We sell construction kits online, to schools and to parents of children from about ten.
We need a wheeled robot rover kit that pupils build, drive with their own code, and take apart again.

1. 20,000 kits a year, at a middle price.
2. Pupils assemble it by hand, without tools, from parts that join our beams: 8 mm hole pitch, 4.8 mm pins and cross axles. At least 20 grid holes stay free on each side for their own additions.
3. Built, with its cables plugged in, it fits a storage compartment 210 mm long, 160 mm wide and 160 mm high, and weighs at most 600 g.
4. It drives indoors on smooth floors and tables at 0.2 m/s or more, turns on the spot and climbs a 1 in 10 ramp.
5. It measures the distance to an obstacle ahead from 10 cm to 2 m, follows 19 mm dark tape, and has a lamp and a sounder.
6. Supply is 7.4 V nominal. One charge lasts 2 hours of lessons, driving half the time. It recharges overnight, in the robot, from the schools' 9 V adapters (5.5 x 2.1 mm plug). A reversed or higher-voltage adapter must do no harm. Code is loaded through a USB-B cable.
7. Pupils will hold the wheels. That must not burn out a motor.
8. The battery is reached only with a tool, but is changed without taking the robot apart. EN 62115 for electric toys applies.
9. It can be lifted by any part except its cables without coming apart.
10. To keep returns down, customers replace a failed unit from a posted spare without soldering, and a sensor cable in the wrong socket does no damage.
11. We mould and assemble in-house. Regular suppliers cover sheet metal, castings, turned and milled parts, wood, rubber, foam, printing, circuit boards and catalogue components.

**Design reasoning**

I start with the forces. At the 600 g limit the robot weighs 5.9 N. A 1 in 10 ramp takes 0.59 N of that. If about half the weight rests on an undriven front support that slides at a friction of 0.2, this drags another 0.59 N. So the drive must push with about 1.2 N.

**Turning on the spot**

Four wheels, coupled in pairs on each side, would scrub sideways. On an 80 mm wheelbase, with rubber at a friction of 0.8, the resisting moment is 0.8 x 5.9 N x 40 mm = 190 N mm. Over a track of 117 mm each side must push 1.6 N, which is 41 mN m at a 51 mm tyre. With two driven wheels at the rear and a ball in front, the ball drags 0.6 N at 80 mm, and each wheel needs only 10 mN m. I take the ball: 18 mm, steel, snapped into a slotted acetal cup and running in a shallow dish above it.

On the ramp each wheel needs 1.18 N x 25.5 mm / 2 = 15 mN m.

**Gearing that pupils can stall**

A size 130 brushed motor runs at 6,000 rpm free and gives 4 mN m stalled. A worm gear would reach the reduction in one step, but it can't be driven backwards, and children push toys along. I use four moulded meshes instead: 28/10 x 30/12 x 30/12 x 42/12 = 61.25 to 1. The wheel then turns at 98 rpm free, or 0.26 m/s.

A resettable fuse lies on each motor's can, in series with it. The winding is 7.4 V / 0.45 A = 16.4 ohm and the fuse adds 2 ohm, so a held wheel draws 0.40 A. At 90 % for each mesh, that leaves about 0.14 N m at the wheel. I rate the wheel at 0.05 N m, over three times what the ramp needs. The last mesh carries 0.14 N m / 10.5 mm = 13 N at stall. Over 4.2 mm of face at module 0.5, with a form factor of 0.3, the root sees about 21 MPa. Acetal runs on nylon in turn through the train, and the two otherwise identical cluster gears differ in colour, so they can't be swapped unnoticed.

The fuse alone could miss a stall on a low battery. It trips at 0.4 A, and at 6.4 V a held wheel draws only 6.4 V / 18.4 ohm = 0.35 A, which puts 2.0 W into the winding. So a small second controller on the main board, which the pupils' code can't reach, reads both motors' currents. If one stays above 0.25 A for a second, it puts both motor bridges on standby for nine. Driving takes 0.16 A at most, and a start takes far less than a second. A wheel held without end on a full pack then gets 3.4 W for a tenth of the time, or 0.34 W on average, against 0.42 W in driving.

The motor lies fore and aft, and a crown gear turns the drive through the right angle. A transverse motor would save the crown gear, but motor and shaft are 36.5 mm long and the case would be about 40 mm wide. The two cases would then close the space under the controller to about 16 mm. As drawn they leave 40 mm, and the 38.4 mm battery cover comes down between them.

The wheel's load reaches the gear's hollow shaft through a 4.8 mm acetal cross axle. The tyre's middle lies 11.1 mm beyond the shaft's end, and the cross has a section modulus of about 7.0 mm³. It yields at 60 MPa x 7.0 / 11.1 = 38 N on one wheel. It normally carries about 1.5 N. A child's weight will bend it, so it pushes out and is sold as a spare.

**The controller as the body**

The controller could be a box strapped to a separate frame. I make it the frame: a 72 x 112 x 40 mm ABS housing with a drilled rail along each side and a chassis beam pinned beneath. The chassis is located by the right-hand pair of pins. The left pair, 48 mm away, stands in slots 0.4 mm longer than wide, so moulding scatter can't jam it.

7.4 V means two lithium cells. Round 18650 cells would add some 50 g and stand 18.5 mm high. A 1,000 mAh pouch pack is 14.4 mm thick, and with 2.1 mm for swelling it takes 16.5 mm. Foam fills that room. Two motors at 0.16 A for half the time, plus 0.25 A for the electronics, average 0.41 A, which gives 2.4 hours.

In one row on the 66.8 mm front panel, two sensor ports, two motor plug grips, the charge jack and the USB socket would take 65.8 mm and leave 1 mm for all the gaps. So there are two stacked boards: charging and USB below, logic, motor bridges and ports above. The charge inlet has its own fuse and a clamp diode, which trips the fuse if an adapter is reversed or too high.

**Seeing over its own cables**

A distance sensor on the front panel would look into the motor plugs, which stand out 38 mm. I raise it on two open side frames and a top beam, so its two 16 mm ultrasonic transducers sit 128 mm above the floor. The price is that low objects close in front may be missed. That stays open: the buyer must say how low an obstacle can be, and the head may have to tilt or gain a second, lower sensor.

The line sensor has to be low, so it hangs in front of the ball with its optics 5.2 mm above the floor. Its two reflective sensors are 10 mm apart. Centred on 19 mm tape, each is 4.5 mm inside an edge. Line sensor, lamp and sounder share one moulded base; only covers and boards differ. The lamp's board carries a 5 mm white LED under the clear cover. The sounder's carries a 12 mm buzzer, which stands between the cover's four posts with 1 mm to spare.

**Cables**

The sensors use six-core ribbons with latching modular plugs, because plain pin headers pull out and can go in reversed. Supply and ground are on the same contacts in every socket. The motors have round leads with 3.5 mm barrel plugs, which the charger's plug can't be mistaken for. Each lead loops round a peg on the motor case and stays about 10 mm clear of the tyre.

**Moulding 20,000 kits**

At this volume every plastic piece is injection moulded. Housings, beams and hubs are ABS, the lamp's cover is clear polycarbonate, and the pins, the axles and the ball's cup are acetal, which springs and slides well. Main walls are around 1.6 mm with 0.6° of draft. Beams need holes in two directions, so slides core the cross holes. Where no slide reaches, the pin's seat becomes a channel open to one face. There are 26 standard pins in a kit. Their prongs carry pads of 4.92 mm for a 4.84 mm hole, so they sit without play. The tyres are pressed rubber, stretched onto their hubs.

**Assembly and service**

We build the controller, the motors, the head and the three modules. The pupil then pins on the chassis, the hangers with the ball, the cross beams and the line sensor, then the motors and wheels, then frames, top beam, head and remaining modules, and plugs in the cables last. Two captive screws open the battery cover, and the pack unplugs through the hatch. Any motor or module comes off its pins and unplugs.

**Check against the brief**

- Volume and price: the processes suit 20,000 a year. Not costed.
- Grid and free holes: met. Each frame has 28 holes, of which pins use 5. The other 23 each take a pin from at least one side; the controller closes nine of them from inside, and on the left the sounder closes three from outside or above.
- Hand assembly: the pupil's steps need no tool. To be tried with a class.
- Size: met, at 137 mm wide, 141 mm high and about 187 mm long over the cable loops.
- Mass: met on an estimate of 510 g. To be weighed.
- Speed: 0.25 m/s at 7.4 V with the ball's drag, met. At 6.4 V it falls to about 0.21 m/s before losses in the motor bridge, and the fuse can take another 0.01 m/s. The motor may need a faster winding, so the end of the charge is to be tested.
- Turning and ramp: met on torque. At the ramp's foot the line sensor's cover, 40 mm ahead of the ball and 5 mm up, clears by only about 1 mm, so the sag of its beams must be worked out. Grip on the ramp needs a friction of about 0.4 and is to be tested.
- Distance range and line following: to be tested. The floor sensors' pin order must be confirmed on the first delivery.
- Lamp and sounder: met, each with its module, port and cable. Brightness and loudness through the closed covers are to be tested.
- Two hours: met on paper at 2.4 hours. Driving without a pause gives about 1.75.
- Charging: 0.3 A fills the pack in 3.3 hours plus the taper, on paper. A 9 V adapter leaves only 0.6 V over a full pack at 8.4 V, and one that is 5 % low leaves 0.15 V. If the charger needs more, it must become a type that steps both up and down, since an emptier pack lies well below 9 V. The end of the charge is to be tested, as is the adapter protection. USB-B is met.
- Held wheel: to be tested. The fuse's trip current is 0.4 A, which a stall only just reaches at 7.4 V, so on a low battery the motor relies on the main board's cut-off. If the code drives at part power, a held motor can draw up to 0.25 A without end. That is 1.0 W in the winding. Code that stops or reverses a held motor more than once a second never lets the cut-off's second run out, and on a low battery the winding then gets up to 2.0 W. Either may still cost a motor, so the cut-off must instead add up each motor's heat, at part power and through stops and reversals. The test includes both.
- Battery access: met. Two screws hold the cover, and the 34 mm pack comes out between motor cases 40 mm apart. EN 62115: to be tested.
- Lifting: I expect each pin to hold about 20 N against 6 N of weight. But if the robot is held level by its lamp or its sounder, the weight pulls 44 mm from that joint's edge and the two pins hold at 3.9 mm, which can put over 30 N on each. Held level by the head, the head's two pins and the top beam's two can each see about 25 N. All these joints need a broader footing. To be tested, module covers included.
- Spares: met for motors, modules, head and battery, and for controller and cables, which also just unpin or unplug.
- Cable mix-ups: supply and ground match in every socket. The signal contacts are to be tested in each wrong pairing.

I accept some weak spots. There are no encoders, so the robot may drift off a straight line. The ball skids on slick floors. The gear cases have no seals beyond their seam. A fall onto a wheel can bend its axle.

design.py (build123d, millimetres) builds the pieces and their assembly, and ends with product, the parts list, where each made piece names the folder of its shop programs. Its other words: bodies: what moves as one, the first standing still; joins: how the copies of a body hold; joints: a tree, each at 0 in the pose drawn; couples: gears, screws, belts and cables; rolls: how it runs on the floor; cables: drawn only; order: each copy with the way it comes from, and how far; show: about six seconds of the product at work; along: threaded on before the wire is fixed; yearly: how many are made in a year; spec: the ratings, loads, sizes and flows of such a product; drives: what moves each axis. Part 1 of 3:

FILE: design.py
"""Rover: a two-wheeled school robot, pinned together from moulded beams and modules."""

import math
from functools import cache

from build123d import *


# The beam grid: the common 8 mm construction standard. Its holes, pins and axles are held to 0.03 by correcting the moulds
PITCH = 8
BEAM = 7.8
HALF = BEAM / 2
GAP = (PITCH - BEAM) / 2
HOLE_D = 4.84
SEAT_D, SEAT_DEEP = 6.2, 0.8
POCKET_W, POCKET_END, POCKET_DEEP, POCKET_RIB, TUBE_D = 4.3, 4, 2.4, 0.9, 6.7
PIN_D, PIN_BORE, PEG_FLOOR = 4.8, 2.8, 0.3
PIN_SLOT, PIN_SLOT_LONG, TIP_SLOT = 2, 6.3, 1
LIP_D, LIP_RAMPS, COLLAR_D, COLLAR_LONG = 5.5, (0.83, 0.45), 6.1, 1.7
COLLAR_FLAT = 2.5  # from the axis; the gate's stub stands on it, clear of the hole's seat
LIP_W, PRONG_PAD, NECK_PAD = 3.2, (4.92, 3.6, 6.3), (4.88, 3.4, 5.2)  # a friction pad's diameter, start and end
AXLE_D, AXLE_ARM, AXLE_LONG = 4.8, 1.8, 32
AXLE_PLAY, AXLE_GRIP, ENTRY = 0.04, 0.06, 0.5
BUSH_D, BUSH_WAIST, BUSH_FLANGE, BUSH_SLIT = 7.4, 6.6, 1.4, 1

# Mouldings and their thread-forming screws
DRAFT, HOLE_DRAFT = 0.6, 0.5
WALL, RIB = 1.6, 1.2
SHUT_OFF = 3  # the lean of an edge that the mould's halves meet along
CORNER_R, ROOT_R = WALL / 2, WALL / 4  # inside corners between walls, and at the roots of ribs
SLOT_TRAVEL = 0.4  # a fit that lies far from those that locate its piece is a slot, so much longer than wide
SCREW_D, SCREW_HEAD_D, SCREW_HEAD_H = 2.2, 4.2, 1.8
PILOT_D, CLEAR_D, BOSS_D, POST_D, POST_BORE = 1.7, 2.4, 4.8, 7.4, 4.6
BOARD = 1.6

# Where the links stand: x to the right, y aft from the frames' front holes, z up from the floor
DECK_Z = 50
CHASSIS_Z = DECK_Z - PITCH / 2
RAIL_Z = 10.5
FRAME_X, FRAME_Y, FRAME_Z = 40, 40, DECK_Z + RAIL_Z + 3 * PITCH
FRAME_HALF = (5 * PITCH, 2 * PITCH)
FRAME_LONG_HOLES, FRAME_LONG_CROSS = (0, 16, 24, 40), (8, 32)
TOP_Y, TOP_Z = 8, FRAME_Z + 3 * PITCH
HANGER_X, HANGER_Y, HANGER_Z = 16, -2, 30
MOTOR_X, AXLE_Y, WHEEL_X = 32, 78, 58.6

# Wheel and caster
TYRE_D, TYRE_W, TYRE_WALL, TREAD_DEEP, TREAD_COUNT, GROOVE = 51, 20, 2, 0.8, 24, 0.6
HEX_W, HEX_FLAT, ZIGZAG_W = 5.4, 2.6, 1.1
RIM_D, RIM_LIP_D, RIM_FLANGE_D, BEAD_FROM, BEAD_TO = 28.4, 31, 32.4, 6.3, 8.8
HUB_BOSS_D, HUB_BOSS, HUB_SPOKES = 7.6, (-11, 6), 6
AXLE_HEAD, FORK_LONG, CATCH_PLAY, SOCKET_Z, SOCKET_WAIST = (6.4, 1.2), 7, 0.2, -3, 6
BEAD_STRETCH = 0.8  # the tyre grips by being 3 % under size on its seats
AXLE_Z = TYRE_D / 2
BALL_D = 18
CUP_D, CUP_BORE, CUP_LIP_D, CUP_FOOT, CUP_LIP_TOP, CUP_ARCH_W, CUP_ARCH_TOP = 22, 18.4, 17.3, -4.2, -3.1, 11, 5
CUP_FACET = [(11, 8.4), (8.2, CUP_FOOT)]  # (y, z) of the slanted face round each arch
DISH_D, DISH_DEEP, DISH_PLAY = 7.6, 0.7, 0.05

# Controller: z from the deck
BOX_W, BOX_FRONT, BOX_TOP, BOX_R, BOX_WALL = 71.8, -13.4, 40.4, 3, 1.9
BOX_MIDDLE, BOX_REAR, BOX_END_WALLS = 43, 99, (2.8, 2.2)
SEAM_Z, SEAM_CREST = 22, 35.8
PANEL_W, PANEL_Z, PANEL_Y = 66.8, (2.4, 38.8), -12.4
RAIL_HOLES = (16, 32, 48, 64)
PORT_X, DRIVE_X, USB_X, JACK_X = 7.8, 20.5, -12, 18.7
USB_WINDOW, JACK_WINDOW, BEZEL, BEZEL_HIGH = (13.4, 11.8), (10, 11.8), 1.5, 0.8
POWER_Z = 6.6
POSTS = [(side * 28.6, y) for y in (4, 77) for side in (1, -1)]
FLOOR_PINS = [(side * 24, y) for y in (38, 62) for side in (1, -1)]
POWER_SCREWS = [(4, -4), (20.5, 12.6), (-20.5, 12.6)]
BATTERY, BATTERY_PLAY, BAY_Y, LEAD_ROOM = (34, 42, 14.4), (0.5, CORNER_R), 50, 5.4  # two cells 703440 in their wrap
SWELL_ROOM, BATTERY_PAD, PAD_R = 2.1, (28, 36, 3), 2  # foam fills the room that the cells grow into
HATCH, HATCH_SCREW_Y = (38.4, 62.4, 1.8), 28.3
HATCH_SCREW, HATCH_SCREW_HEAD, HATCH_HOLE_D = (2.5, 6), (5, 2.1), 2.7  # M2.5
INSERT, CLIP = (3.5, 4), (1.9, 4.5, 0.5)  # heat-set insert M2.5 and DIN 6799 clip
KEYS, KEY_D, KEY_TRAVEL, KEY_PLAY = [(22, 87), (-22, 87)], 9, 1.5, 0.4  # behind the modules and outboard of the rear ribbons
SIGNALS, PIPE_D, PIPE_LONG, PIPE_PRESS = [(22, 76), (-22, 76)], 3, 15, 0.06  # the status light and the charge light
LINK_AT, BATTERY_SOCKET_AT, TONGUE_W = (-6, 14), (10, 25.2), 10
BOARD_FRONT, MAIN_REAR, MAIN_W, POWER_REAR, POWER_W = -10.2, 96.2, 65, 16, 48.6
JACK_EAR = [(25.4, -0.8), (POWER_W / 2, 1.2)]  # the power board widens for the jack's third pin

# Chassis: y as in the robot
CHASSIS_X, CHASSIS_Y = 32, (14, 86)
PEG_Y = (14, 30)
MOTOR_PIN_Y = (AXLE_Y - PITCH, AXLE_Y)

# Head: X across, Y up from the lug's holes, Z forward
HEAD_W, HEAD_H, HEAD_R, HEAD_Y = 56, 27.4, 7, 18.5
HEAD_REAR, HEAD_RIM, HEAD_FACE, FACE_SIZE, FACE_RISE = -13, 19.8, 22.6, (44, 20), 1
BROW = 1.4  # inside, the face's panel ends so much lower, which keeps the wall under its steep upper slope
EYE_X, EYE_Y, EYE_D, EYE_LONG, EYE_TIP, EYE_COLLAR_D = 13, 19.6, 16, 12, 29, 18.4
HEAD_SEAM = [(17.5, 0), (17.5, 7.5), (-7, 28), (-7, 36)]  # (Z, Y) along the side
SONAR_Z, SONAR_SIZE, WELL = 10, (50.4, 22), (30, 18)
HEAD_SCREWS = [(x, HEAD_Y + y) for x in (21.7, -21.7) for y in (7, -7)]

# Modules: Y along, with the port at +Y; Z up from the lug's holes
MODULE_W, MODULE_FRONT, MODULE_REAR, MODULE_R, MODULE_WALL = 24, -25, 26, 7, 1.5
MODULE_FLOOR, MODULE_WAIST, MODULE_EAVE, MODULE_TOP, MODULE_BEVEL = HALF + 2 * GAP, 11.6, 24, 27.5, 4
MODULE_END_WALL = 2
MODULE_SEAM = [(-23.4, 11.9), (19, 16), (23.9, 21), (24.1, 30)]  # (Y, Z) along the side
TAB_Y, TAB_W, VENT_X, LEDGE_X, BARB = 8, 3.4, 7.9, 9.95, 0.35
MODULE_BOARD_Z, MODULE_BOARD = 7.3, (16.6, 45.6)
MODULE_PEGS, PEG_HOLE_D, PEG_POST_D = [(x, y) for x in (5.6, -5.6) for y in (-11.5, 3)], 2.1, 4
CROWN_BLEND = 3
REFLEX, REFLEX_X, REFLEX_FACE, REFLEX_LENSES = (5.8, 7, 10.2), 5, MODULE_FRONT + 0.2, (2.35, 7.85)  # reflective sensor TCRT5000
LED, BUZZER, BETWEEN_PEGS = (5, 8.6), (12, 9.5), -4.25  # diameter and height, and where both stand along their boards

# Motor case: X aft from the axle, Y up, Z outboard from the seam
NOSE_X, NOSE_Y, NOSE_HALF, NOSE_R = (-76, -5), (-11, 15.3), 12, 7
CHIN_Y, CHIN_BACK, NOSE_HOLE_D = -2.5, 2, 2.6
GEARBOX_X, GEARBOX_HALF, GEARBOX_Z, GEARBOX_R = (-28, 15.5), 15.5, 8, 5.2
DRUM_D, DRUM_Z = 30.4, 15.5
BULGE_X, BULGE_Y, BULGE_Z = (-62, -32), (-4.5, 6.5), 15
LUG_Y = CHASSIS_Z - AXLE_Z
DRIVE_SOCKET_Y = 4
NOSE_HOLES = [(-69.2, -3.4), (-69.2, 10)]
CASE_SCREWS = [NOSE_HOLES[0], (10.3, 10.3), (10.3, -10.3)]
SPIGOT_LONG, SPIGOT_PLAY, SPIGOT_ENTRY, GEAR_PIN_PRESS, GEAR_PIN_GRIP = 1.2, 0.06, 0.3, 0.03, 4
FUSE_D, FUSE_THICK, FUSE_Z, FUSE_LEAD_X = 7.4, 2.8, -13.5, 2.5
CAN, CAN_X, CAN_Y, SHAFT_D, SHAFT_LONG = (20, 15, 25), -36, 2, 2, 9.5
JOURNAL_D, JOURNAL_PLAY, GEAR_PIN_D, GEAR_PIN_Z, GEAR_BOSS_D = 8, 0.2, 2, (-9.6, 10.4), 4.2

# Gear train, 61.25 to 1: pinion, crown, two clusters, output
MODULE, PRESSURE, SHIFT, BACKLASH = 0.5, math.radians(20), 0.25, 0.04
PINION_TEETH, CROWN_TEETH, SMALL_TEETH, LARGE_TEETH, OUTPUT_TEETH = 10, 28, 12, 30, 42
CROWN_AT, CLUSTER_ANGLE = (-22.4, CAN_Y), -41
CROWN_FACE, CROWN_Z, CROWN_TOP = (6.7, 7.9), (-4.6, -3.2, -2.15), 0.8
CLUSTER_Z, CLUSTER_WIDE, CLUSTER_LONG, OUTPUT_Z = (-1.6, 1.3), 2.5, 7.2, (4.2, 8.4)
PINION_FROM, PINION_LONG, GEAR_BORE, END_PLAY = 4.5, 4, 2.12, 0.15
DIMPLE_AT, DIMPLE_D, DIMPLE_DEEP = (4.2, 0), 2.8, 0.5

# Sockets and plugs: the mouth at y = 0, looking to -y, standing on z = 0
PORT, PORT_MOUTH, PORT_AXIS, PORT_DEEP = (13, 15, 15), (9.9, 6.85), 6, 12  # 6P6C modular jack
LOW_PORT_H, HEAD_PORT_H = 13.2, 16.5  # the modules' low jack and the head's upright one
CONTACT_PITCH = 1.02
PLUG = (9.65, 21, 6.6)  # 6P6C modular plug
DRIVE_SOCKET, DRIVE_AXIS, BARREL_D, BARREL_LONG = (7, 10, 9.5), 6, 3.5, 9.5  # 3.5 x 1.35 barrel socket
GRIP_D, GRIP_LONG, DRIVE_PLUG_LONG = 10.6, 20.5, 38
JACK, JACK_AXIS = (9.4, 14.4, 11.4), 6.8  # 5.5 x 2.1 barrel jack
USB = (12, 16.2, 11)  # USB-B socket
PH_SOCKET, PH_PLUG, PH_AXIS, PH_OUT = (7.9, 7.6, 4.8), (6.7, 4.9, 3.3), 2.6, 2  # JST S3B-PH-K and PHR-3
WASHER = (2.7, 6, 0.5)
SWITCH, PLUNGER_D, PLUNGER_TOP = (8.5, 8.5, 8.5), 3, 14
LEAD_D, CORE_D, CORES = 3, 1.1, 6

# Solder pins of each socket, and their holes: (x, y, diameter of the hole)
SOLDER_PINS = {
    "port": [((2.5 - k) * CONTACT_PITCH, 10.85 - 2.54 * (k % 2), 0.9) for k in range(6)],  # pattern of the Wayconn MJEA-660X1
    "head port": [((k - 2.5) * 1.27, -4 + 2.54 * (k % 2), 0.9) for k in range(6)],  # as seen through the board, on whose back it stands
    "drive": [(0, 2.5, 1.3), (0, 9, 1.3)],
    "jack": [(0, 13.7, 1.6), (0, 7.7, 1.6), (4.7, 10.7, 1.6)],  # pattern of the CUI PJ-102A
    "usb": [(1.25, 15, 0.9), (-1.25, 15, 0.9), (-1.25, 13, 0.9), (1.25, 13, 0.9), (6.02, 10.3, 2.3), (-6.02, 10.3, 2.3)],  # USB-B pattern
    "battery": [(x, 6.25, 0.8) for x in (-2, 0, 2)],
    "link": [((k - 3.5) * 2.54, 0, 1) for k in range(8)],
    "switch": [(x, y, 0.9) for y in (2.7, -2.7) for x in (-2.5, 0, 2.5)],  # two poles
    "eye": [(0, 5, 1.2), (0, -5, 1.2)],
    "reflex": [(x, y, 0.8) for y in (8, 10.2) for x in (-1.27, 1.27)],  # the emitter's leads, then the receiver's
    "led": [(x, 0, 0.8) for x in (-1.27, 1.27)],
    "buzzer": [(x, 0, 0.9) for x in (-3.8, 3.8)],
}
# The pegs that lock a modular jack in its board and take the pull on its plug
LOCK_PEGS = {"port": [(x, 6, 2.3) for x in (6, -6)], "head port": [(x, 4.9, 3.2) for x in (5.08, -5.08)]}
# The sockets on each board: reference, kind, x, y, turn
MAIN_PARTS = [
    ("J1", "port", PORT_X, PANEL_Y, 0), ("J2", "port", -PORT_X, PANEL_Y, 0),
    ("J3", "port", PORT_X, 2 * BOX_MIDDLE - PANEL_Y, 180), ("J4", "port", -PORT_X, 2 * BOX_MIDDLE - PANEL_Y, 180),
    ("J5", "drive", DRIVE_X, BOARD_FRONT - 0.4, 0), ("J6", "drive", -DRIVE_X, BOARD_FRONT - 0.4, 0),
    ("SW1", "switch", *KEYS[0], 0), ("SW2", "switch", *KEYS[1], 0), ("J7", "link", *LINK_AT, 0),
]
POWER_PARTS = [("J1", "jack", JACK_X, PANEL_Y, 0), ("J2", "usb", USB_X, PANEL_Y, 0), ("J3", "battery", *BATTERY_SOCKET_AT, 180), ("J4", "link", *LINK_AT, 0)]
MODULE_PARTS = [("J1", "port", 0, MODULE_REAR - MODULE_END_WALL - 0.2, 180)]
LINE_PARTS = MODULE_PARTS + [("OS1", "reflex", -REFLEX_X, REFLEX_FACE, 0), ("OS2", "reflex", REFLEX_X, REFLEX_FACE, 0)]
LAMP_PARTS = MODULE_PARTS + [("D1", "led", 0, BETWEEN_PEGS, 0)]
SOUNDER_PARTS = MODULE_PARTS + [("BZ1", "buzzer", 0, BETWEEN_PEGS, 0)]
SONAR_PARTS = [("LS1", "eye", EYE_X, EYE_Y, 0), ("MK1", "eye", -EYE_X, EYE_Y, 0), ("J1", "head port", 0, HEAD_Y, 0)]

ON_FLOOR = (Align.CENTER, Align.CENTER, Align.MIN)


# Outlines and plain solids that the pieces are built from

def oblong(x0, x1, y0, y1, radius=0):
    with BuildSketch() as outline:
        with Locations(((x0 + x1) / 2, (y0 + y1) / 2)):
            Rectangle(abs(x1 - x0), abs(y1 - y0))
        if radius:
            fillet(outline.vertices(), radius)
    return outline.sketch


def centred(width, length, radius=0, at=(0, 0)):
    return oblong(at[0] - width / 2, at[0] + width / 2, at[1] - length / 2, at[1] + length / 2, radius)


def disc(diameter, at=(0, 0)):
    with BuildSketch() as outline:
        with Locations(at):
            Circle(diameter / 2)
    return outline.sketch


def slot(width, at=(0, 0)):
    """A hole drawn out along X."""
    with BuildSketch() as outline:
        with Locations(at):
            SlotCenterToCenter(SLOT_TRAVEL, width)
    return outline.sketch


def polygon(points, radii=()):
    """A closed outline; radii pairs a corner with its radius."""
    with BuildSketch() as outline:
        with BuildLine():
            Polyline(*points, close=True)
        make_face()
        for corner, radius in radii:
            fillet(outline.vertices().sort_by_distance(corner)[0], radius)
    return outline.sketch


def cross(arm=AXLE_ARM + AXLE_PLAY, across=AXLE_D + AXLE_PLAY):
    """The cross axle's section; as it stands, the hole that one slides in."""
    with BuildSketch() as outline:
        Rectangle(across + 1, arm)
        Rectangle(arm, across + 1)
        Circle(across / 2, mode=Mode.INTERSECT)
    return outline.sketch


def prism(outline, z0, z1, plane=Plane.XY):
    with BuildPart() as solid:
        extrude(plane.offset(z0) * outline, amount=z1 - z0, dir=plane.z_dir)
    return solid.part


def taper(outline, z0, z1, angle=DRAFT, plane=Plane.XY):
    """The outline, true at z0, carried to z1 with draft: it narrows on the way, or widens if the angle is negative."""
    way = plane.z_dir * math.copysign(1, z1 - z0)
    with BuildPart() as solid:
        extrude(plane.offset(z0) * outline, amount=abs(z1 - z0), dir=way)
        draft([face for face in solid.faces() if abs(face.normal_at().dot(way)) < 0.5], Plane(plane.offset(z0).origin, z_dir=way), angle)
    return solid.part


def parted(outline, z0, parting, z1):
    """Drafted both ways from the parting line."""
    with BuildPart() as solid:
        add(taper(outline, parting, z0))
        add(taper(outline, parting, z1))
    return solid.part


def round_end(solid, way, radius=CORNER_R):
    """The solid with the edges round its top (1) or its bottom (-1) rounded."""
    with BuildPart() as rounded:
        add(solid)
        fillet(rounded.edges().group_by(Axis.Z)[-1 if way > 0 else 0], radius)
    return rounded.part


def cross_socket(z0, waist, z1):
    """A cross hole that an axle slides in, cored from both ends, with a lead-in chamfer at z1."""
    wide = cross(AXLE_ARM + AXLE_PLAY + 2 * ENTRY, AXLE_D + AXLE_PLAY + 2 * ENTRY)
    with BuildPart() as socket:
        loft([Plane.XY.offset(z1 - ENTRY) * cross(), Plane.XY.offset(z1) * wide], ruled=True)
        add([taper(cross(), waist, z, -HOLE_DRAFT) for z in (z0, z1)])
    return socket.part


def countersink(diameter, z, way, size, at=(0, 0)):
    """The lead-in chamfer of a bore that opens at z, looking up (1) or down (-1)."""
    r = diameter / 2
    return Pos(at) * turned([(0, z), (r + size, z), (r - size, z - way * 2 * size), (0, z - way * 2 * size)])


def rod(diameter, z0, z1, at=(0, 0)):
    return prism(disc(diameter, at), z0, z1)


def turned(profile, radii=()):
    """A solid about Z from its half section (r, z)."""
    with BuildPart() as solid:
        revolve(Plane.XZ * polygon(profile, radii), Axis.Z)
    return solid.part


def screw_well(top, mouth):
    """The inside of a hollow post, whose screw goes in at its mouth and comes out at its top."""
    with BuildPart() as well:
        add([taper(disc(POST_BORE), top - WALL, mouth, -DRAFT), rod(CLEAR_D, top - WALL, top)])
    return well.part


def pilot(mouth, floor, at):
    """The hole that a screw forms its thread in."""
    return taper(disc(PILOT_D + 0.06, at), mouth, floor)


def polar(radius, degrees, about=(0, 0)):
    return about[0] + radius * math.cos(math.radians(degrees)), about[1] + radius * math.sin(math.radians(degrees))


def facing(origin, x_dir, z_dir):
    return Plane(origin, x_dir=x_dir, z_dir=z_dir).location


# Features of the beam grid

SLOPE = math.tan(math.radians(DRAFT))
SEAT_FLOOR = HALF - SEAT_DEEP


@cache
def pin_hole(low=-HALF, high=HALF):
    """A pin's hole along Z, cored from both ends, with a seat at each for the pin's collar or lip."""
    waist, mouth, seat = HOLE_D / 2, HOLE_D / 2 + SEAT_FLOOR * math.tan(math.radians(HOLE_DRAFT)), SEAT_D / 2
    end = lambda z, way: [(mouth, way * SEAT_FLOOR), (seat, way * SEAT_FLOOR), (seat + (abs(z) - SEAT_FLOOR) * SLOPE, z), (0, z)]
    return turned([*reversed(end(low, -1)), (waist, 0), *end(high, 1)])


def pin_slot():
    """A pin's hole and its seats, drawn out along X."""
    with BuildPart() as room:
        for way in (1, -1):
            add([taper(slot(HOLE_D), 0, way * SEAT_FLOOR, -HOLE_DRAFT), taper(slot(SEAT_D), way * SEAT_FLOOR, way * HALF, -DRAFT)])
    return room.part


def slide_hole():
    """A pin's hole along Y, cored from +Y."""
    with BuildPart() as room:
        add([rod(HOLE_D, -HALF, HALF), rod(SEAT_D, SEAT_FLOOR, HALF)], rotation=(-90, 0, 0))
    return room.part


def channel(depth=SEAT_DEEP + 0.2):
    """The seat at a cross hole's far end, where no slide reaches: it opens downward, with draft."""
    r, foot = SEAT_D / 2, SEAT_D / 2 + 0.1
    with BuildSketch() as outline:
        with BuildLine():
            ThreePointArc((-r, 0), (0, r), (r, 0))
            Polyline((r, 0), (foot, -PITCH / 2 - 0.2), (-foot, -PITCH / 2 - 0.2), (-r, 0))
        make_face()
    return prism(outline.sketch, 0, depth, Plane((0, -SEAT_FLOOR, 0), x_dir=(1, 0, 0), z_dir=(0, -1, -SLOPE)))


@cache
def pockets():
    """The two pockets that core a beam out above a hole along Y."""
    with BuildPart() as room:
        for side in (1, -1):
            add(prism(oblong(side * POCKET_RIB / 2, side * POCKET_END, -POCKET_W / 2, POCKET_W / 2), HALF - POCKET_DEEP, HALF + 0.2))
        Cylinder(TUBE_D / 2, BEAM, rotation=(90, 0, 0), mode=Mode.SUBTRACT)
    return room.part


def lug_pockets():
    """The pockets of a lug that has holes along Y in its middle and at both ends."""
    with BuildPart() as room:
        with GridLocations(2 * PITCH, 0, 3, 1):
            add(pockets())
        Box(4 * PITCH, PITCH, 2 * PITCH, mode=Mode.INTERSECT)
    return room.part


@cache
def cross_hole():
    """A hole along Y with its channel and its pockets."""
    with BuildPart() as room:
        add([slide_hole(), channel(), pockets()])
        add(pockets(), rotation=(180, 0, 0))
    return room.part


def drilled_beam(outline, holes, cross_holes):
    """A flat beam: holes along Z at (x, y), and cross holes at (x, y, turn) whose round seat looks along the turned +Y."""
    with BuildPart() as beam:
        add(parted(outline, -HALF, 0, HALF))
        with Locations(*holes):
            add(pin_hole(), mode=Mode.SUBTRACT)
        with Locations(*[Location((x, y, 0), turn) for x, y, turn in cross_holes]):
            add(cross_hole(), mode=Mode.SUBTRACT)
    return beam.part


def bar(holes):
    with BuildSketch() as outline:
        SlotCenterToCenter((holes - 1) * PITCH, BEAM)
    return outline.sketch


def ring(x, y0, y1):
    """An open frame whose bars' middles lie at +-x, y0 and y1."""
    with BuildSketch() as outline:
        add(oblong(-x - HALF, x + HALF, y0 - HALF, y1 + HALF, HALF))
        add(oblong(-x + HALF, x - HALF, y0 + HALF, y1 - HALF), mode=Mode.SUBTRACT)
    return outline.sketch


# Beams, pins and axles

TOP_CROSS = [(k * 2 * PITCH, 0, 0) for k in range(-2, 3)]
TIE_CROSS = [(side * PITCH, 0, 0) for side in (1, -1)]
FRAME_CROSS = [(side * x, up * FRAME_HALF[1], 90 - up * 90) for x in FRAME_LONG_CROSS for side in (1, -1) for up in (1, -1)]
FRAME_CROSS += [(side * FRAME_HALF[0], up * PITCH, -side * 90) for side in (1, -1) for up in (1, -1)]
PRONG_AT = (HANGER_X - PITCH, CHASSIS_Y[0] - PITCH)
CHASSIS_CROSS = [(side * x, y, -side * 90) for side in (1, -1) for x, y in (PRONG_AT, *[(CHASSIS_X, y) for y in (PEG_Y[1], 46, 54, *MOTOR_PIN_Y)])]
CHASSIS_CORNERS = [(side * CHASSIS_X, PEG_Y[0], -side * 90) for side in (1, -1)]


def make_top_beam():
    return drilled_beam(bar(11), [(k * PITCH, 0) for k in range(-5, 6, 2)], TOP_CROSS)


def make_cross_beam():
    return drilled_beam(bar(5), [(k * HANGER_X, 0) for k in (-1, 0, 1)], TIE_CROSS)


def make_side_frame():
    long, high = FRAME_HALF
    holes = {(side * x, up * high) for x in FRAME_LONG_HOLES for side in (1, -1) for up in (1, -1)} | {(long, 0), (-long, 0)}
    return drilled_beam(ring(long, -high, high), sorted(holes), FRAME_CROSS)


def make_chassis():
    front, rear = CHASSIS_Y
    with BuildSketch() as outline:
        add(ring(CHASSIS_X, front, rear))
        for side in (1, -1):
            add(oblong(side * (PRONG_AT[0] - HALF), side * (PRONG_AT[0] + HALF), HANGER_Y - HALF, front))  # carries a hanger
        for x, y in FLOOR_PINS:
            add(centred(BEAM + 6 + SLOT_TRAVEL, BEAM, HALF - 0.1, (x + math.copysign(3, x), y)))  # ears for the controller's pins
    holes = [(side * CHASSIS_X, y) for side in (1, -1) for y in (22, 38, 62, rear)] + [(x, y) for x, y in FLOOR_PINS if x > 0]
    holes += [(k * PITCH, front) for k in range(-2, 3)] + [(k * PITCH, rear) for k in range(-3, 4)] + [(side * PRONG_AT[0], HANGER_Y) for side in (1, -1)]
    with BuildPart() as chassis:
        add(drilled_beam(outline.sketch, holes, CHASSIS_CROSS))
        with Locations(*[(x, y) for x, y in FLOOR_PINS if x < 0]):  # the right pair of pins locates it, the left pair stands in slots
            add(pin_slot(), mode=Mode.SUBTRACT)
        for side in (1, -1):  # a stud keeps each hanger from turning on its pin
            add(prism(disc(PIN_D, (HANGER_Y, 0)), side * (PRONG_AT[0] + HALF - 0.4), side * HANGER_X, Plane.YZ))
        window = oblong(-2.55, 2.55, -11, -SEAT_FLOOR)  # for a front peg's lip
        with Locations(*[Location((x, y, 0), turn) for x, y, turn in CHASSIS_CORNERS]):
            add([slide_hole(), taper(window, 0, HALF, -DRAFT), taper(window, 0, -HALF, -DRAFT)], mode=Mode.SUBTRACT)
    return chassis.part


HANGER_CROSS = [(0, 0), (2 * PITCH, 0), (2 * PITCH, -PITCH)]  # (Y, Z) of the holes along X


def make_hanger():
    """An L-beam: Y up from its middle hole, Z forward, the arm running aft at the top."""
    top = 2 * PITCH
    with BuildSketch() as outline:
        add(oblong(-HALF, HALF, -PITCH - HALF, top + HALF))
        fillet(outline.vertices().group_by(Axis.Y)[0], HALF - 0.1)
    with BuildPart() as hanger:
        add(parted(outline.sketch, -HALF, 0, HALF))
        add(taper(oblong(-HALF, HALF, top - HALF, top + HALF), 0, -PITCH - HALF))
        fillet(hanger.edges().filter_by(Axis.X).group_by(Axis.Z)[-1].sort_by(Axis.Y)[-1], HALF - 0.2)
        with Locations((0, PITCH), (0, -PITCH)):
            add(pin_hole(), mode=Mode.SUBTRACT)
        with Locations(*[(0, y, z) for y, z in HANGER_CROSS]):
            add(pin_hole(), rotation=(0, 90, 0), mode=Mode.SUBTRACT)
        add(pockets(), rotation=(0, 0, 90), mode=Mode.SUBTRACT)
        add(pockets(), rotation=(180, 0, 90), mode=Mode.SUBTRACT)
        with Locations((0, top)):
            add(pockets().solids().sort_by(Axis.X)[0], rotation=(0, 0, 90), mode=Mode.SUBTRACT)
    return hanger.part


def lip(tip):
    """The half section of a shank's end: one ramp lets it go at a pull of about 20 N, the other leads it in."""
    return [(PIN_D / 2, tip - LIP_RAMPS[0]), (LIP_D / 2 + 0.05, tip - LIP_RAMPS[1]), (PIN_D / 2 - 0.05, tip), (0, tip)]


def friction_pad(diameter, start, end, base=0):
    """The half section of a pad that stands proud of the hole, so that the pin sits without play."""
    return [(PIN_D / 2, base + start - 0.4), (diameter / 2, base + start), (diameter / 2, base + end), (PIN_D / 2, base + end + 0.4)]


@cache
def pin_end(length):
    """A pin's shank from z = 0 up. Lip and pads lie only on the crests of its prongs, the way that these spring."""
    tip, long = length - GAP, length > PITCH
    pads = (friction_pad(*NECK_PAD) if long else []) + friction_pad(*PRONG_PAD, length - PITCH)
    with BuildSketch() as crests:
        SlotOverall(LIP_D, HOLE_D)
        Rectangle(2 * LIP_D, LIP_W, mode=Mode.INTERSECT)
        Circle(PIN_D / 2)
    with BuildSketch() as slots:
        add([oblong(-PIN_SLOT / 2, PIN_SLOT / 2, tip - PIN_SLOT_LONG, tip - 1.3, 0.9), centred(TIP_SLOT, PIN_SLOT_LONG, 0, (0, tip))])
        if long:  # a window lets the middle pads give
            add(oblong(-PIN_SLOT / 2, PIN_SLOT / 2, PITCH - PIN_SLOT_LONG, PITCH - 1.1, 0.9))
    with BuildPart() as shank:
        add(turned([(0, 0), (PIN_D / 2, 0), *pads, *lip(tip)]))
        add(prism(crests.sketch, 0, tip), mode=Mode.INTERSECT)
        add(prism(slots.sketch, -LIP_D, LIP_D, Plane.XZ), mode=Mode.SUBTRACT)
    return shank.part


def pin_bore(end, start=0, more=0):
    return taper(disc(PIN_BORE + more), start, end, -DRAFT)


def connector(length):
    with BuildPart() as pin:
        add(pin_end(length))
        add(pin_end(PITCH), rotation=(180, 0, 0))
        Cylinder(COLLAR_D / 2, COLLAR_LONG)
        split(bisect_by=Plane.ZX.offset(COLLAR_FLAT), keep=Keep.BOTTOM)
        add([pin_bore(length), pin_bore(-PITCH)], mode=Mode.SUBTRACT)
    return pin.part


def make_pin():
    return connector(PITCH)


def make_long_pin():
    return connector(2 * PITCH)


def spool():
    """A bush's outside from z = 0 up, with four notches in its upper flange."""
    r, waist = BUSH_D / 2, BUSH_WAIST / 2
    with BuildPart() as solid:
        add(turned([(0, 0), (r, 0), (r, BUSH_FLANGE), (waist, BUSH_FLANGE + 0.3), (waist, BEAM - BUSH_FLANGE - 0.3), (r, BEAM - BUSH_FLANGE), (r, BEAM), (0, BEAM)]))
        for turn in range(45, 360, 90):
            add(rod(4, BEAM - BUSH_FLANGE - 0.4, BEAM, polar(waist + 2.05, turn)), mode=Mode.SUBTRACT)
    return solid.part


def make_bush():
    """Slit along one side, it springs open and grips the tips of the axle's arms."""
    with BuildSketch() as bore:
        add(cross(across=AXLE_D - AXLE_GRIP))
        add(oblong(-BUSH_SLIT / 2, BUSH_SLIT / 2, 0, BUSH_D))
    with BuildPart() as bush:
        add(spool())
        add(prism(bore.sketch, 0, BEAM), mode=Mode.SUBTRACT)
    return bush.part


def make_peg():
    """A long pin with a bush for its head."""
    with BuildPart() as peg:
        add(spool())
        add(pin_end(2 * PITCH), rotation=(180, 0, 0))
        add(rod(COLLAR_D, -COLLAR_LONG / 2, 0))
        add(prism(cross(), RIB, BEAM), mode=Mode.SUBTRACT)
        add(pin_bore(-2 * PITCH, -PEG_FLOOR), mode=Mode.SUBTRACT)
    return peg.part


def make_axle():
    r, end = AXLE_D / 2, AXLE_LONG / 2 - GAP
    with BuildPart() as axle:
        add(prism(cross(AXLE_ARM, AXLE_D + 1), -end, end))
        add(turned([(0, -end), (r - 0.6, -end), (r, 0.6 - end), (r, end - 0.6), (r - 0.6, end), (0, end)]), mode=Mode.INTERSECT)
    return axle.part


def make_wheel_axle():
    """Z inward from under its head, which lies on the hub. Its forked tip snaps behind the output gear's socket."""
    tip = WHEEL_X - MOTOR_X + HUB_BOSS[1] - SOCKET_Z + CATCH_PLAY + LIP_RAMPS[0]
    root = tip - FORK_LONG
    with BuildPart() as axle:
        add(prism(cross(AXLE_ARM, AXLE_D + 1), 0, root - WALL))
        add(turned([(0, 0), (AXLE_D, 0), (AXLE_D, root - WALL - AXLE_D + 1), (1, root - WALL), (0, root - WALL)]), mode=Mode.INTERSECT)
        add(prism(centred(2 * LIP_D, AXLE_ARM), 0, tip))
        add(turned([(0, 0), (AXLE_D / 2, 0), *lip(tip)]), mode=Mode.INTERSECT)
        chamfer(axle.faces().sort_by(Axis.Z)[-1].edges().filter_by(Axis.X), 0.4)
        add(prism(centred(PIN_SLOT, 2 * FORK_LONG, 0.9, (0, tip)), -LIP_D, LIP_D, Plane.XZ), mode=Mode.SUBTRACT)
        add(rod(AXLE_HEAD[0], -AXLE_HEAD[1], 0))
    return axle.part


# Caster and wheel

CASTER_AXLE = HANGER_Z - BALL_D / 2
CUP_STRIP = HALF + 0.1


def cup_arch():
    """The slot that parts the cup into two springy prongs."""
    top, foot = [CUP_ARCH_W / 2 - z * math.tan(math.radians(SHUT_OFF)) for z in (CUP_ARCH_TOP, -BALL_D)]  # its sides lean
    corners = [(-top, CUP_ARCH_TOP), (top, CUP_ARCH_TOP)]
    return prism(polygon([*corners, (foot, -BALL_D), (-foot, -BALL_D)], [(corner, 4) for corner in corners]), -CUP_D, CUP_D, Plane.XZ)


def cup_strip():
    """Under the bridge the cup has no lips."""
    return taper(centred(2 * CUP_D, 2 * CUP_STRIP), BALL_D / 2, CUP_FOOT, -SHUT_OFF)


def make_caster_holder():
    """About the ball's centre: a slotted cup with four lips, a bridge with a dish that the ball runs in, and a post for the pins."""
    top = BALL_D / 2
    with BuildPart() as holder:
        add(taper(disc(CUP_D), top, CUP_FOOT))
        fillet(holder.edges().sort_by(Axis.Z)[0], 0.8)
        add(turned([(0, CUP_FOOT), (CUP_BORE / 2, CUP_FOOT), (CUP_LIP_D / 2, CUP_LIP_TOP - 0.4), (CUP_LIP_D / 2, CUP_LIP_TOP), (0, CUP_LIP_TOP)]), mode=Mode.SUBTRACT)
        add(taper(disc(CUP_BORE), CUP_LIP_TOP, top, -DRAFT), mode=Mode.SUBTRACT)
        add(cup_strip() & taper(disc(CUP_BORE + 0.4), top, CUP_FOOT, -DRAFT), mode=Mode.SUBTRACT)
        add(cup_arch(), mode=Mode.SUBTRACT)
        facet = prism(polygon([*CUP_FACET, (CUP_D, CUP_FOOT), (CUP_D, CUP_FACET[0][1])]), -CUP_D, CUP_D, Plane.YZ)
        with PolarLocations(0, 2):
            add(facet, mode=Mode.SUBTRACT)
        add(taper(centred(CUP_D, BEAM), top, top + 2) & rod(CUP_D - 0.1, top, top + 2))
        add(taper(centred(BEAM, BEAM), top, CASTER_AXLE + PITCH + HALF))
        add(taper(disc(DISH_D), top, top - DISH_DEEP))  # it takes the load and the drag, and keeps the ball off the cup's edges
        with Locations((0, 0, -DISH_PLAY)):
            Sphere(top + DISH_PLAY, 60, 90, align=None, mode=Mode.SUBTRACT)
        with Locations((0, 0, CASTER_AXLE - PITCH), (0, 0, CASTER_AXLE + PITCH)):
            add(pin_hole(), rotation=(90, 0, 0), mode=Mode.SUBTRACT)
        with Locations((0, 0, CASTER_AXLE)):
            add(prism(cross(), -HALF, HALF, Plane.YZ), mode=Mode.SUBTRACT)
    return holder.part


def make_hub():
    """Z outboard. Each bead of the tyre sits between a lip and a flange."""
    seat, lip, flange, edge = RIM_D / 2, RIM_LIP_D / 2, RIM_FLANGE_D / 2, TYRE_W / 2
    side = [(seat, BEAD_FROM - RIB), (flange, BEAD_FROM - RIB), (flange, BEAD_FROM), (seat, BEAD_FROM), (seat, BEAD_TO), (lip, BEAD_TO), (lip, edge), (0, edge)]
    roots = [((seat, way * (BEAD_FROM - RIB)), CORNER_R) for way in (1, -1)]
    with BuildPart() as hub:
        add(turned([(r, -z) for r, z in reversed(side)] + side, roots))
        for way in (1, -1):
            add(taper(disc(RIM_D - 2 * WALL), way * WALL / 2, way * edge, -DRAFT), mode=Mode.SUBTRACT)
        add(parted(disc(HUB_BOSS_D), HUB_BOSS[0], 0, HUB_BOSS[1]))
        fillet([corner for corner in hub.edges() if math.isclose(abs(corner.center().Z), WALL / 2)], CORNER_R)
        with PolarLocations(0, HUB_SPOKES):
            add(parted(oblong(3, seat - 1, -RIB / 2, RIB / 2), -4, 0, 4))
        fillet([root for root in hub.edges(Select.NEW) if root.is_interior], ROOT_R)
        add(cross_socket(HUB_BOSS[0], 0, HUB_BOSS[1]), mode=Mode.SUBTRACT)
    return hub.part


def tread_blocks():
    """One pitch of the tread, laid flat (X round the tyre, Y across): a hexagon, two zigzag ribs and two shoulder blocks."""
    half = math.pi * TYRE_D / TREAD_COUNT / 2
    end, point, flat = half - GROOVE / 2, HEX_W / 2, HEX_FLAT / 2
    blocks = [polygon([(-end, -flat), (0, -point), (end, -flat), (end, flat), (0, point), (-end, flat)])]
    for side in (1, -1):
        inner = [(-half - 0.1, flat), (-end, flat), (0, point), (end, flat), (half + 0.1, flat)]
        rib = [(x, side * (y + GROOVE)) for x, y in inner] + [(x, side * (y + GROOVE + ZIGZAG_W)) for x, y in reversed(inner)]
        out = 2 * GROOVE + ZIGZAG_W
        shoulder = [(-end, side * (point + out)), (0, side * (flat + out)), (end, side * (point + out)), (end, side * TYRE_W / 2), (-end, side * TYRE_W / 2)]
        blocks += [polygon(rib), polygon(shoulder)]
    return blocks


def tyre_body():
    crown, seat, edge, inside = TYRE_D / 2, (RIM_D - BEAD_STRETCH) / 2, TYRE_W / 2, TYRE_D / 2 - TREAD_DEEP - TYRE_WALL
    lip, bead = RIM_LIP_D / 2 + 0.1, RIM_FLANGE_D / 2 + 0.6
    side = [(crown, edge - 0.7), (crown - 5, edge), (lip, edge), (lip, BEAD_TO), (seat, BEAD_TO)]
    side += [(seat, BEAD_FROM), (bead, BEAD_FROM), (bead + 1.5, edge - 2.4), (inside, edge - 2.8)]
    return turned(side + [(r, -z) for r, z in reversed(side)], [((crown, way * (edge - 0.7)), 1.2) for way in (1, -1)])


def make_tyre():
    crown, step = TYRE_D / 2, 360 / TREAD_COUNT
    with BuildPart() as pitch:
        for k, block in enumerate(tread_blocks()):
            add(prism(block, crown - 2.4, crown + 0.5, Plane.YZ), rotation=(0, 0, step / 2 if k in (2, 4) else 0))
        add(tyre_body(), mode=Mode.INTERSECT)
    with BuildPart() as tyre:
        add(tyre_body())
        Cylinder(crown - TREAD_DEEP, 2 * TYRE_W, mode=Mode.INTERSECT)
        with PolarLocations(0, TREAD_COUNT):
            add(pitch.part.solids())
    return tyre.part


# Gears

def involute(angle):
    return math.tan(angle) - angle


def half_tooth(teeth, shift, radius):
    """Half the angle that a tooth fills at this radius, in radians."""
    base = MODULE * teeth / 2 * math.cos(PRESSURE)
    return (math.pi / 2 + 2 * shift * math.tan(PRESSURE) - BACKLASH / MODULE) / teeth + involute(PRESSURE) - involute(math.acos(min(base / radius, 1)))


@cache
def gear(teeth, shift, addendum=1):
    """A spur gear's outline, with a tooth on +X."""
    pitch = MODULE * teeth / 2
    root, tip = pitch - MODULE * (1.25 - shift), pitch + MODULE * (addendum + shift)
    foot = max(root, pitch * math.cos(PRESSURE))
    at = lambda side, r: polar(r, side * math.degrees(half_tooth(teeth, shift, r)))
    with BuildLine() as tooth:
        for side in (-1, 1):
            ThreePointArc(at(side, foot), at(side, (foot + tip) / 2), at(side, tip))
            if foot > root:
                Line(at(side, root), at(side, foot))
        Line(at(-1, tip), at(1, tip))
        Line(at(1, root), Vector(at(-1, root)).rotate(Axis.Z, 360 / teeth))
    with BuildSketch() as outline:
        make_face([Rot(0, 0, k * 360 / teeth) * edge for k in range(teeth) for edge in tooth.edges()])
    return outline.sketch


def crown_tooth():
    """A face gear's tooth: at each radius, the rack that the pinion rolls on there."""
    sections = []
    for radius in CROWN_FACE:
        rolling = radius * PINION_TEETH / CROWN_TEETH
        slope = math.tan(math.acos(MODULE * PINION_TEETH / 2 * math.cos(PRESSURE) / rolling))
        middle = rolling * (math.pi / PINION_TEETH - half_tooth(PINION_TEETH, SHIFT, rolling)) - 1.5 * BACKLASH
        root, tip = [(middle - (z + rolling) * slope, z) for z in CROWN_Z[1:]]
        sections.append(Plane.YZ.offset(radius) * polygon([root, tip, (-tip[0], tip[1]), (-root[0], root[1])]))
    with BuildPart() as tooth:
        loft(sections, ruled=True)
    return tooth.part


def make_pinion():
    with BuildPart() as pinion:
        add(prism(gear(PINION_TEETH, SHIFT, 0.9), 0, PINION_LONG))
        add(rod(SHAFT_D - 0.03, 0, PINION_LONG), mode=Mode.SUBTRACT)
    return pinion.part


def gate_dimple(back):
    """The gate's stub stays sunk in it, outside the boss that the gear's back runs on."""
    return taper(disc(DIMPLE_D, DIMPLE_AT), back, back + DIMPLE_DEEP, 15)


def make_crown_gear():
    with BuildPart() as crown:
        add(rod(2 * CROWN_FACE[1] + 0.3, *CROWN_Z[:2]))
        with PolarLocations(0, CROWN_TEETH):
            add(crown_tooth())
        add(prism(gear(SMALL_TEETH, SHIFT), CROWN_Z[1], CROWN_TOP))
        add([rod(GEAR_BORE, CROWN_Z[0], CROWN_TOP), gate_dimple(CROWN_Z[0])], mode=Mode.SUBTRACT)
    return crown.part


def make_cluster_gear():
    with BuildPart() as cluster:
        add(prism(gear(LARGE_TEETH, -SHIFT), 0, CLUSTER_WIDE))
        add(prism(gear(SMALL_TEETH, SHIFT), CLUSTER_WIDE, CLUSTER_LONG))
        add([rod(GEAR_BORE, 0, CLUSTER_LONG), gate_dimple(0)], mode=Mode.SUBTRACT)
    return cluster.part


OUTPUT_SHOULDERS = (-NOSE_HALF + 3.5, DRUM_Z - 4)


def make_output_gear():
    """Its hollow shaft runs in both case halves and takes the wheel's axle."""
    with BuildPart() as output:
        for z, shoulder, end in zip(OUTPUT_Z, OUTPUT_SHOULDERS, (-NOSE_HALF, DRUM_Z)):
            add([taper(disc(JOURNAL_D + 1.6), z, shoulder), taper(disc(JOURNAL_D), shoulder, end)])
        chamfer(output.faces().sort_by(Axis.Z)[-1].edges(), ENTRY)
        add(prism(gear(OUTPUT_TEETH, -SHIFT), *OUTPUT_Z))
        add([cross_socket(SOCKET_Z, SOCKET_WAIST, DRUM_Z), taper(disc(LIP_D + 0.3), SOCKET_Z, -NOSE_HALF, -DRAFT)], mode=Mode.SUBTRACT)
    return output.part


def gear_centres():
    """Crown, first and second cluster, in the case; the output gear stands at its origin."""
    step, last = MODULE * (SMALL_TEETH + LARGE_TEETH) / 2, MODULE * (SMALL_TEETH + OUTPUT_TEETH) / 2
    first = polar(step, CLUSTER_ANGLE, CROWN_AT)
    far = math.hypot(*first)
    swing = math.acos((far**2 + last**2 - step**2) / (2 * far * last))
    return [CROWN_AT, first, polar(last, math.degrees(math.atan2(first[1], first[0]) - swing))]


GEARS_AT = gear_centres()
GEAR_SPANS = [(CROWN_Z[0], CROWN_TOP), *[(z, z + CLUSTER_LONG) for z in CLUSTER_Z]]


def gear_turns():
    """How far crown and clusters stand turned, so that each tooth faces a gap."""
    turns, at, turn = [], (0, 0), 0
    for centre, teeth in zip(reversed(GEARS_AT), (OUTPUT_TEETH, LARGE_TEETH, LARGE_TEETH)):
        way = math.degrees(math.atan2(centre[1] - at[1], centre[0] - at[0]))
        at, turn = centre, way + 180 + (180 + (way - turn) * teeth) / SMALL_TEETH
        turns.insert(0, turn)
    return turns


# Motor cases

def crease(edge):
    """Whether an edge of the nose is the one that its chin starts at."""
    return abs(edge.center().Y - CHIN_Y) < 0.5 and edge.bounding_box().size.Z > NOSE_R


@cache
def case_body(side, inset=0):
    """The case on one side of its seam (1 outboard, -1 inboard), or the room in it."""
    with BuildPart() as body:
        add(taper(oblong(NOSE_X[0] + inset, NOSE_X[1] - inset, NOSE_Y[0] + inset, NOSE_Y[1] - inset), 0, side * (NOSE_HALF - inset)))
        fillet(body.edges().filter_by(Axis.X).group_by(Axis.Z)[-1 if side > 0 else 0], NOSE_R - inset)
        front = NOSE_X[0] + inset
        chin = polygon([(front - CHIN_BACK, 2 * CHIN_Y - NOSE_Y[0]), (front + 2 * CHIN_BACK, 2 * NOSE_Y[0] - CHIN_Y), (front - CHIN_BACK, 2 * NOSE_Y[0] - CHIN_Y)])
        add(taper(chin, 0, side * DRUM_Z, -DRAFT), mode=Mode.SUBTRACT)
        fillet([edge for edge in body.edges() if edge.center().X < front + 2 * CHIN_BACK and abs(edge.center().Z) > 0.1 and not crease(edge)], CORNER_R if inset else 1.8)
        gearbox = oblong(GEARBOX_X[0] + inset, GEARBOX_X[1] - inset, inset - GEARBOX_HALF, GEARBOX_HALF - inset, GEARBOX_R - inset)
        lumps = [taper(gearbox, 0, GEARBOX_Z - inset if side > 0 else inset - NOSE_HALF)]
        if side > 0:
            lumps += [taper(disc(DRUM_D - 2 * inset), 4, DRUM_Z - inset)]
            lumps += [taper(oblong(BULGE_X[0] + inset, BULGE_X[1] - inset, BULGE_Y[0] + inset, BULGE_Y[1] - inset, 1.5), 6, BULGE_Z - inset, 2)]
        add([round_end(lump, side) for lump in lumps])
    return body.part


def can_section(play=0):
    with BuildSketch() as outline:
        Circle(CAN[0] / 2 + play)
        Rectangle(2 * CAN[0], CAN[1] + 2 * play, mode=Mode.INTERSECT)
    return outline.sketch


DRIVE_SOCKET_X = NOSE_X[0] + WALL + 0.15
CAN_REAR = CAN_X - CAN[2]


def gear_pin_hole(side, at, mouth):
    """The inner half grips a gear's pin and holds it upright; the outer half's hole is countersunk and slides over it."""
    floor = GEAR_PIN_Z[side > 0] + (side > 0) * 0.2
    with BuildPart() as hole:
        if side > 0:
            add([taper(disc(GEAR_PIN_D + 0.06, at), floor, mouth, -DRAFT), countersink(GEAR_PIN_D + 0.2, mouth, -1, 0.4, at)])
        else:
            seat = disc(GEAR_PIN_D - GEAR_PIN_PRESS, at)
            add([prism(seat, floor, floor + GEAR_PIN_GRIP), taper(seat, floor + GEAR_PIN_GRIP, mouth, -DRAFT), countersink(GEAR_PIN_D, mouth, 1, 0.3, at)])
    return hole.part

def case_half(side):
    """A shell with the seats of motor, socket, gear pins and output shaft."""
    deep, base = side * DRUM_Z, DRIVE_SOCKET_Y + DRIVE_AXIS
    ends = [span[side > 0] + side * END_PLAY for span in GEAR_SPANS]
    bulkhead, *cradles = [taper(oblong(x, x + RIB, NOSE_Y[0], NOSE_Y[1]), 0, deep, -DRAFT) for x in (CAN_X + 0.1, CAN_X - 7, CAN_REAR + 4)]
    with BuildPart() as fittings:
        add(cradles)
        add(taper(oblong(CAN_REAR - 3.2, CAN_REAR - 2.1, -1, 7), 0, deep, -DRAFT))
        add(taper(oblong(DRIVE_SOCKET_X + 6, DRIVE_SOCKET_X + 6 + RIB, -3, 11.4), 0, deep, -DRAFT))
        add([taper(disc(GEAR_BOSS_D, at), end, deep, -DRAFT) for at, end in zip(GEARS_AT, ends)])
        add(taper(disc(JOURNAL_D + 2 * WALL), OUTPUT_SHOULDERS[side > 0] + side * END_PLAY, deep, -DRAFT))
        size = BOSS_D if side > 0 else POST_D
        add(taper(disc(size, CASE_SCREWS[0]), 0, deep, -DRAFT))
        for x, y in CASE_SCREWS[1:]:
            add(taper(oblong(x - size / 2, x + 6, y - math.copysign(size / 2, y), y + math.copysign(6, y), size / 2), 0, deep, -DRAFT))
        add(case_body(side, WALL / 2) + prism(centred(GEAR_BOSS_D + 1, GEAR_BOSS_D + 1, 0, GEARS_AT[2]), -2, 2), mode=Mode.INTERSECT)  # the last boss stands over the seam
    along = Plane((0, CAN_Y, 0), x_dir=(0, 1, 0), z_dir=(1, 0, 0))
    with BuildPart() as half:
        add(case_body(side))
        add(case_body(side, WALL), mode=Mode.SUBTRACT)
        add(bulkhead & case_body(side, WALL / 2))
        fillet([root for root in half.edges(Select.NEW) if 0.1 < abs(root.center().Z) < NOSE_HALF - WALL + 0.1], ROOT_R)
        add(fittings.part)
        add([
            prism(can_section(0.05), CAN_REAR, CAN_X, along),
            prism(disc(6.1), CAN_X - 1, CAN_X + 2, along),
            taper(oblong(DRIVE_SOCKET_X + 4.5, DRIVE_SOCKET_X + 8.5, base - DRIVE_SOCKET[2] - 0.1, base + 0.1), 0, side * (DRIVE_SOCKET[0] / 2 + 0.05)),
            prism(disc(BARREL_D + 0.6, (DRIVE_SOCKET_Y, 0)), NOSE_X[0] - 1, DRIVE_SOCKET_X + 1, Plane.YZ),
            taper(centred(4 * RIB, 2 * FUSE_LEAD_X + 2, 0, (CAN_REAR + 4, CAN_Y)), side * (CAN[1] / 2 + FUSE_THICK - 0.4), 0, -DRAFT),  # for the fuse's leads
            rod(JOURNAL_D + JOURNAL_PLAY, -DRUM_Z, DRUM_Z),
            countersink(JOURNAL_D + JOURNAL_PLAY, OUTPUT_SHOULDERS[side > 0] + side * END_PLAY, -side, 0.3),
            *[gear_pin_hole(side, at, end) for at, end in zip(GEARS_AT, ends)],
        ], mode=Mode.SUBTRACT)
    return half.part


@cache
def make_right_inner_case():
    with BuildPart() as case:
        add(case_half(-1))
        with Locations(*CASE_SCREWS):
            add(screw_well(-SPIGOT_LONG, -NOSE_HALF), mode=Mode.SUBTRACT)
        # The two spigots by the gears locate the halves; the one in the nose and its screw stand in slots along the case
        seat, nose = BOSS_D + SPIGOT_PLAY, CASE_SCREWS[0]
        for outline in (slot(seat, nose), *[disc(seat, at) for at in CASE_SCREWS[1:]]):
            add([taper(outline, 0, -SPIGOT_LONG), taper(outline, -SPIGOT_ENTRY, 0, -45)], mode=Mode.SUBTRACT)
        add(prism(slot(CLEAR_D, nose), -SPIGOT_LONG - WALL, -SPIGOT_LONG), mode=Mode.SUBTRACT)
    return case.part


LUG_Z = (PITCH - HALF, PITCH + HALF)
# Each lug's holes
LUGS = [(range(first - AXLE_Y, last - AXLE_Y + 1, PITCH), top) for (first, last), top in ((PEG_Y, NOSE_Y[1]), (MOTOR_PIN_Y, GEARBOX_HALF))]


def motor_lug(holes, top):
    """A short beam that stands on the outer half, beside the chassis."""
    first, last = holes[0] - HALF, holes[-1] + HALF
    with BuildPart() as lug:
        add(taper(oblong(first, last, 9, LUG_Y + HALF), *LUG_Z))
        fillet([edge for edge in lug.edges() if edge.center().Y > LUG_Y and abs(edge.center().Z - PITCH) < 1], 2)
        for x in holes:
            add(taper(oblong(x - 2.6, x + 2.6, 6, LUG_Y - HALF), PITCH, LUG_Z[1], -DRAFT), mode=Mode.SUBTRACT)
            with Locations((x, LUG_Y, PITCH)):
                add(pin_hole(), mode=Mode.SUBTRACT)
        add(taper(oblong(first, last, top - 1, top + 0.5), LUG_Z[0], 0))
        add(case_body(1, WALL / 2), mode=Mode.SUBTRACT)
    return lug.part


def nose_holes():
    """The lower one cores out a screw's boss; the upper one airs the motor."""
    with BuildPart() as holes:
        add([taper(disc(NOSE_HOLE_D, at), NOSE_HALF, floor) for at, floor in zip(NOSE_HOLES, (6.5, 8))])
    return holes.part


@cache
def make_right_outer_case():
    with BuildPart() as spigot:  # each screw's boss reaches into the inner half and locates it
        add(taper(disc(BOSS_D), 0, -SPIGOT_LONG))
        chamfer(spigot.edges().sort_by(Axis.Z)[0], SPIGOT_ENTRY)
    with BuildPart() as case:
        add(case_half(1))
        add([motor_lug(*lug) for lug in LUGS])
        with Locations(*CASE_SCREWS):
            add(spigot.part)
        add([nose_holes(), *[pilot(-SPIGOT_LONG, 6 - SPIGOT_LONG, at) for at in CASE_SCREWS]], mode=Mode.SUBTRACT)
    return case.part


def make_left_inner_case():
    with BuildPart() as case:
        mirror(make_right_inner_case(), Plane.YZ)
    return case.part


def make_left_outer_case():
    with BuildPart() as case:
        mirror(make_right_outer_case(), Plane.YZ)
    return case.part


# Controller

def box_outline(inset=0, ends=None):
    front, rear = ends or (inset, inset)
    return oblong(inset - BOX_W / 2, BOX_W / 2 - inset, BOX_FRONT + front, BOX_REAR - rear, max(BOX_R - inset, 1))


@cache
def box_body():
    with BuildPart() as body:
        add(parted(box_outline(), GAP, RAIL_Z, BOX_TOP))
        fillet(body.faces().sort_by(Axis.Z)[0].edges(), 1.5)
        fillet(body.faces().sort_by(Axis.Z)[-1].edges(), 0.8)
        add(prism(oblong(-PANEL_W / 2, PANEL_W / 2, *PANEL_Z, 1), -PANEL_Y, -BOX_FRONT, Plane.XZ), mode=Mode.SUBTRACT)
    return body.part


def below_seam():
    """All that lies under the seam, which is level at both ends and arches along the sides."""
    front, rear = BOX_FRONT + BOX_R - 0.2, BOX_REAR - BOX_R + 0.2
    with BuildSketch() as outline:
        with BuildLine():
            ThreePointArc((front, SEAM_Z), (BOX_MIDDLE, SEAM_CREST), (rear, SEAM_Z))
            Polyline((rear, SEAM_Z), (rear + 60, SEAM_Z), (rear + 60, -60), (front - 60, -60), (front - 60, SEAM_Z), (front, SEAM_Z))
        make_face()
    return prism(outline.sketch, -100, 100, Plane.YZ)


def base_room():
    return round_end(taper(box_outline(BOX_WALL + 0.1, BOX_END_WALLS), GAP + BOX_WALL, BOX_TOP, -DRAFT), -1, BOX_WALL / 2)


def lid_room():
    return taper(box_outline(BOX_WALL + 0.1, BOX_END_WALLS), BOX_TOP - BOX_WALL, SEAM_Z - 2, -DRAFT)


BAY = (BATTERY[0] + 2 * BATTERY_PLAY[0], BATTERY[1] + 2 * BATTERY_PLAY[1] + LEAD_ROOM)
BAY_Z = (GAP + HATCH[2], GAP + HATCH[2] + BATTERY[2] + SWELL_ROOM)
BAY_FRONT, BATTERY_Y = BAY_Y - BAY[1] / 2, BAY_Y + LEAD_ROOM / 2
HATCH_SCREWS = [(0, BAY_Y + side * HATCH_SCREW_Y) for side in (1, -1)]
INSERT_Z = BAY_Z[0] + CLIP[2]
INSERT_FLOOR = INSERT_Z + INSERT[1] + 1


def battery_bay():
    return round_end(taper(centred(*BAY, 1, (0, BAY_Y)), BAY_Z[1], GAP, -DRAFT), 1)


def socket_notch(past=2.2):
    """The battery's socket looks into the bay through it, so that the pack is changed through the hatch."""
    # It runs on past the bay's front wall into the roof, so that the socket drops in from above
    x, half = BATTERY_SOCKET_AT[0], TONGUE_W / 2 + 0.3
    return taper(oblong(x - half, x + half, BAY_FRONT - 2 * WALL, BAY_FRONT + past), POWER_Z - BOARD - 0.4, BAY_Z[1] + 3, -SHUT_OFF)


def side_rail(side):
    """A beam along the base's side, which a frame stands on."""
    with BuildPart() as rail:
        add(parted(oblong(side * (BOX_W / 2 - 1), side * (FRAME_X + HALF), RAIL_HOLES[0] - HALF, RAIL_HOLES[-1] + HALF), RAIL_Z - HALF, RAIL_Z, RAIL_Z + HALF))
        with Locations(*[(side * FRAME_X, y, RAIL_Z) for y in RAIL_HOLES]):
            add(pin_hole(), mode=Mode.SUBTRACT)
        with Locations(*[(side * (FRAME_X - 0.4), y + PITCH) for y in RAIL_HOLES[:-1]]):
            add(taper(centred(5.8, 7.6, 0.8), RAIL_Z - HALF, RAIL_Z + HALF - WALL), mode=Mode.SUBTRACT)
    return rail.part


def bezel(wide, high, at):
    """The raised rim round a socket's window."""
    with BuildPart() as rim:
        add(prism(centred(wide + 2 * BEZEL, high + 2 * BEZEL, BEZEL, at), -PANEL_Y, BEZEL_HIGH - PANEL_Y, Plane.XZ))
        fillet(rim.faces().sort_by(Axis.Y)[0].edges(), 0.5)
    return rim.part
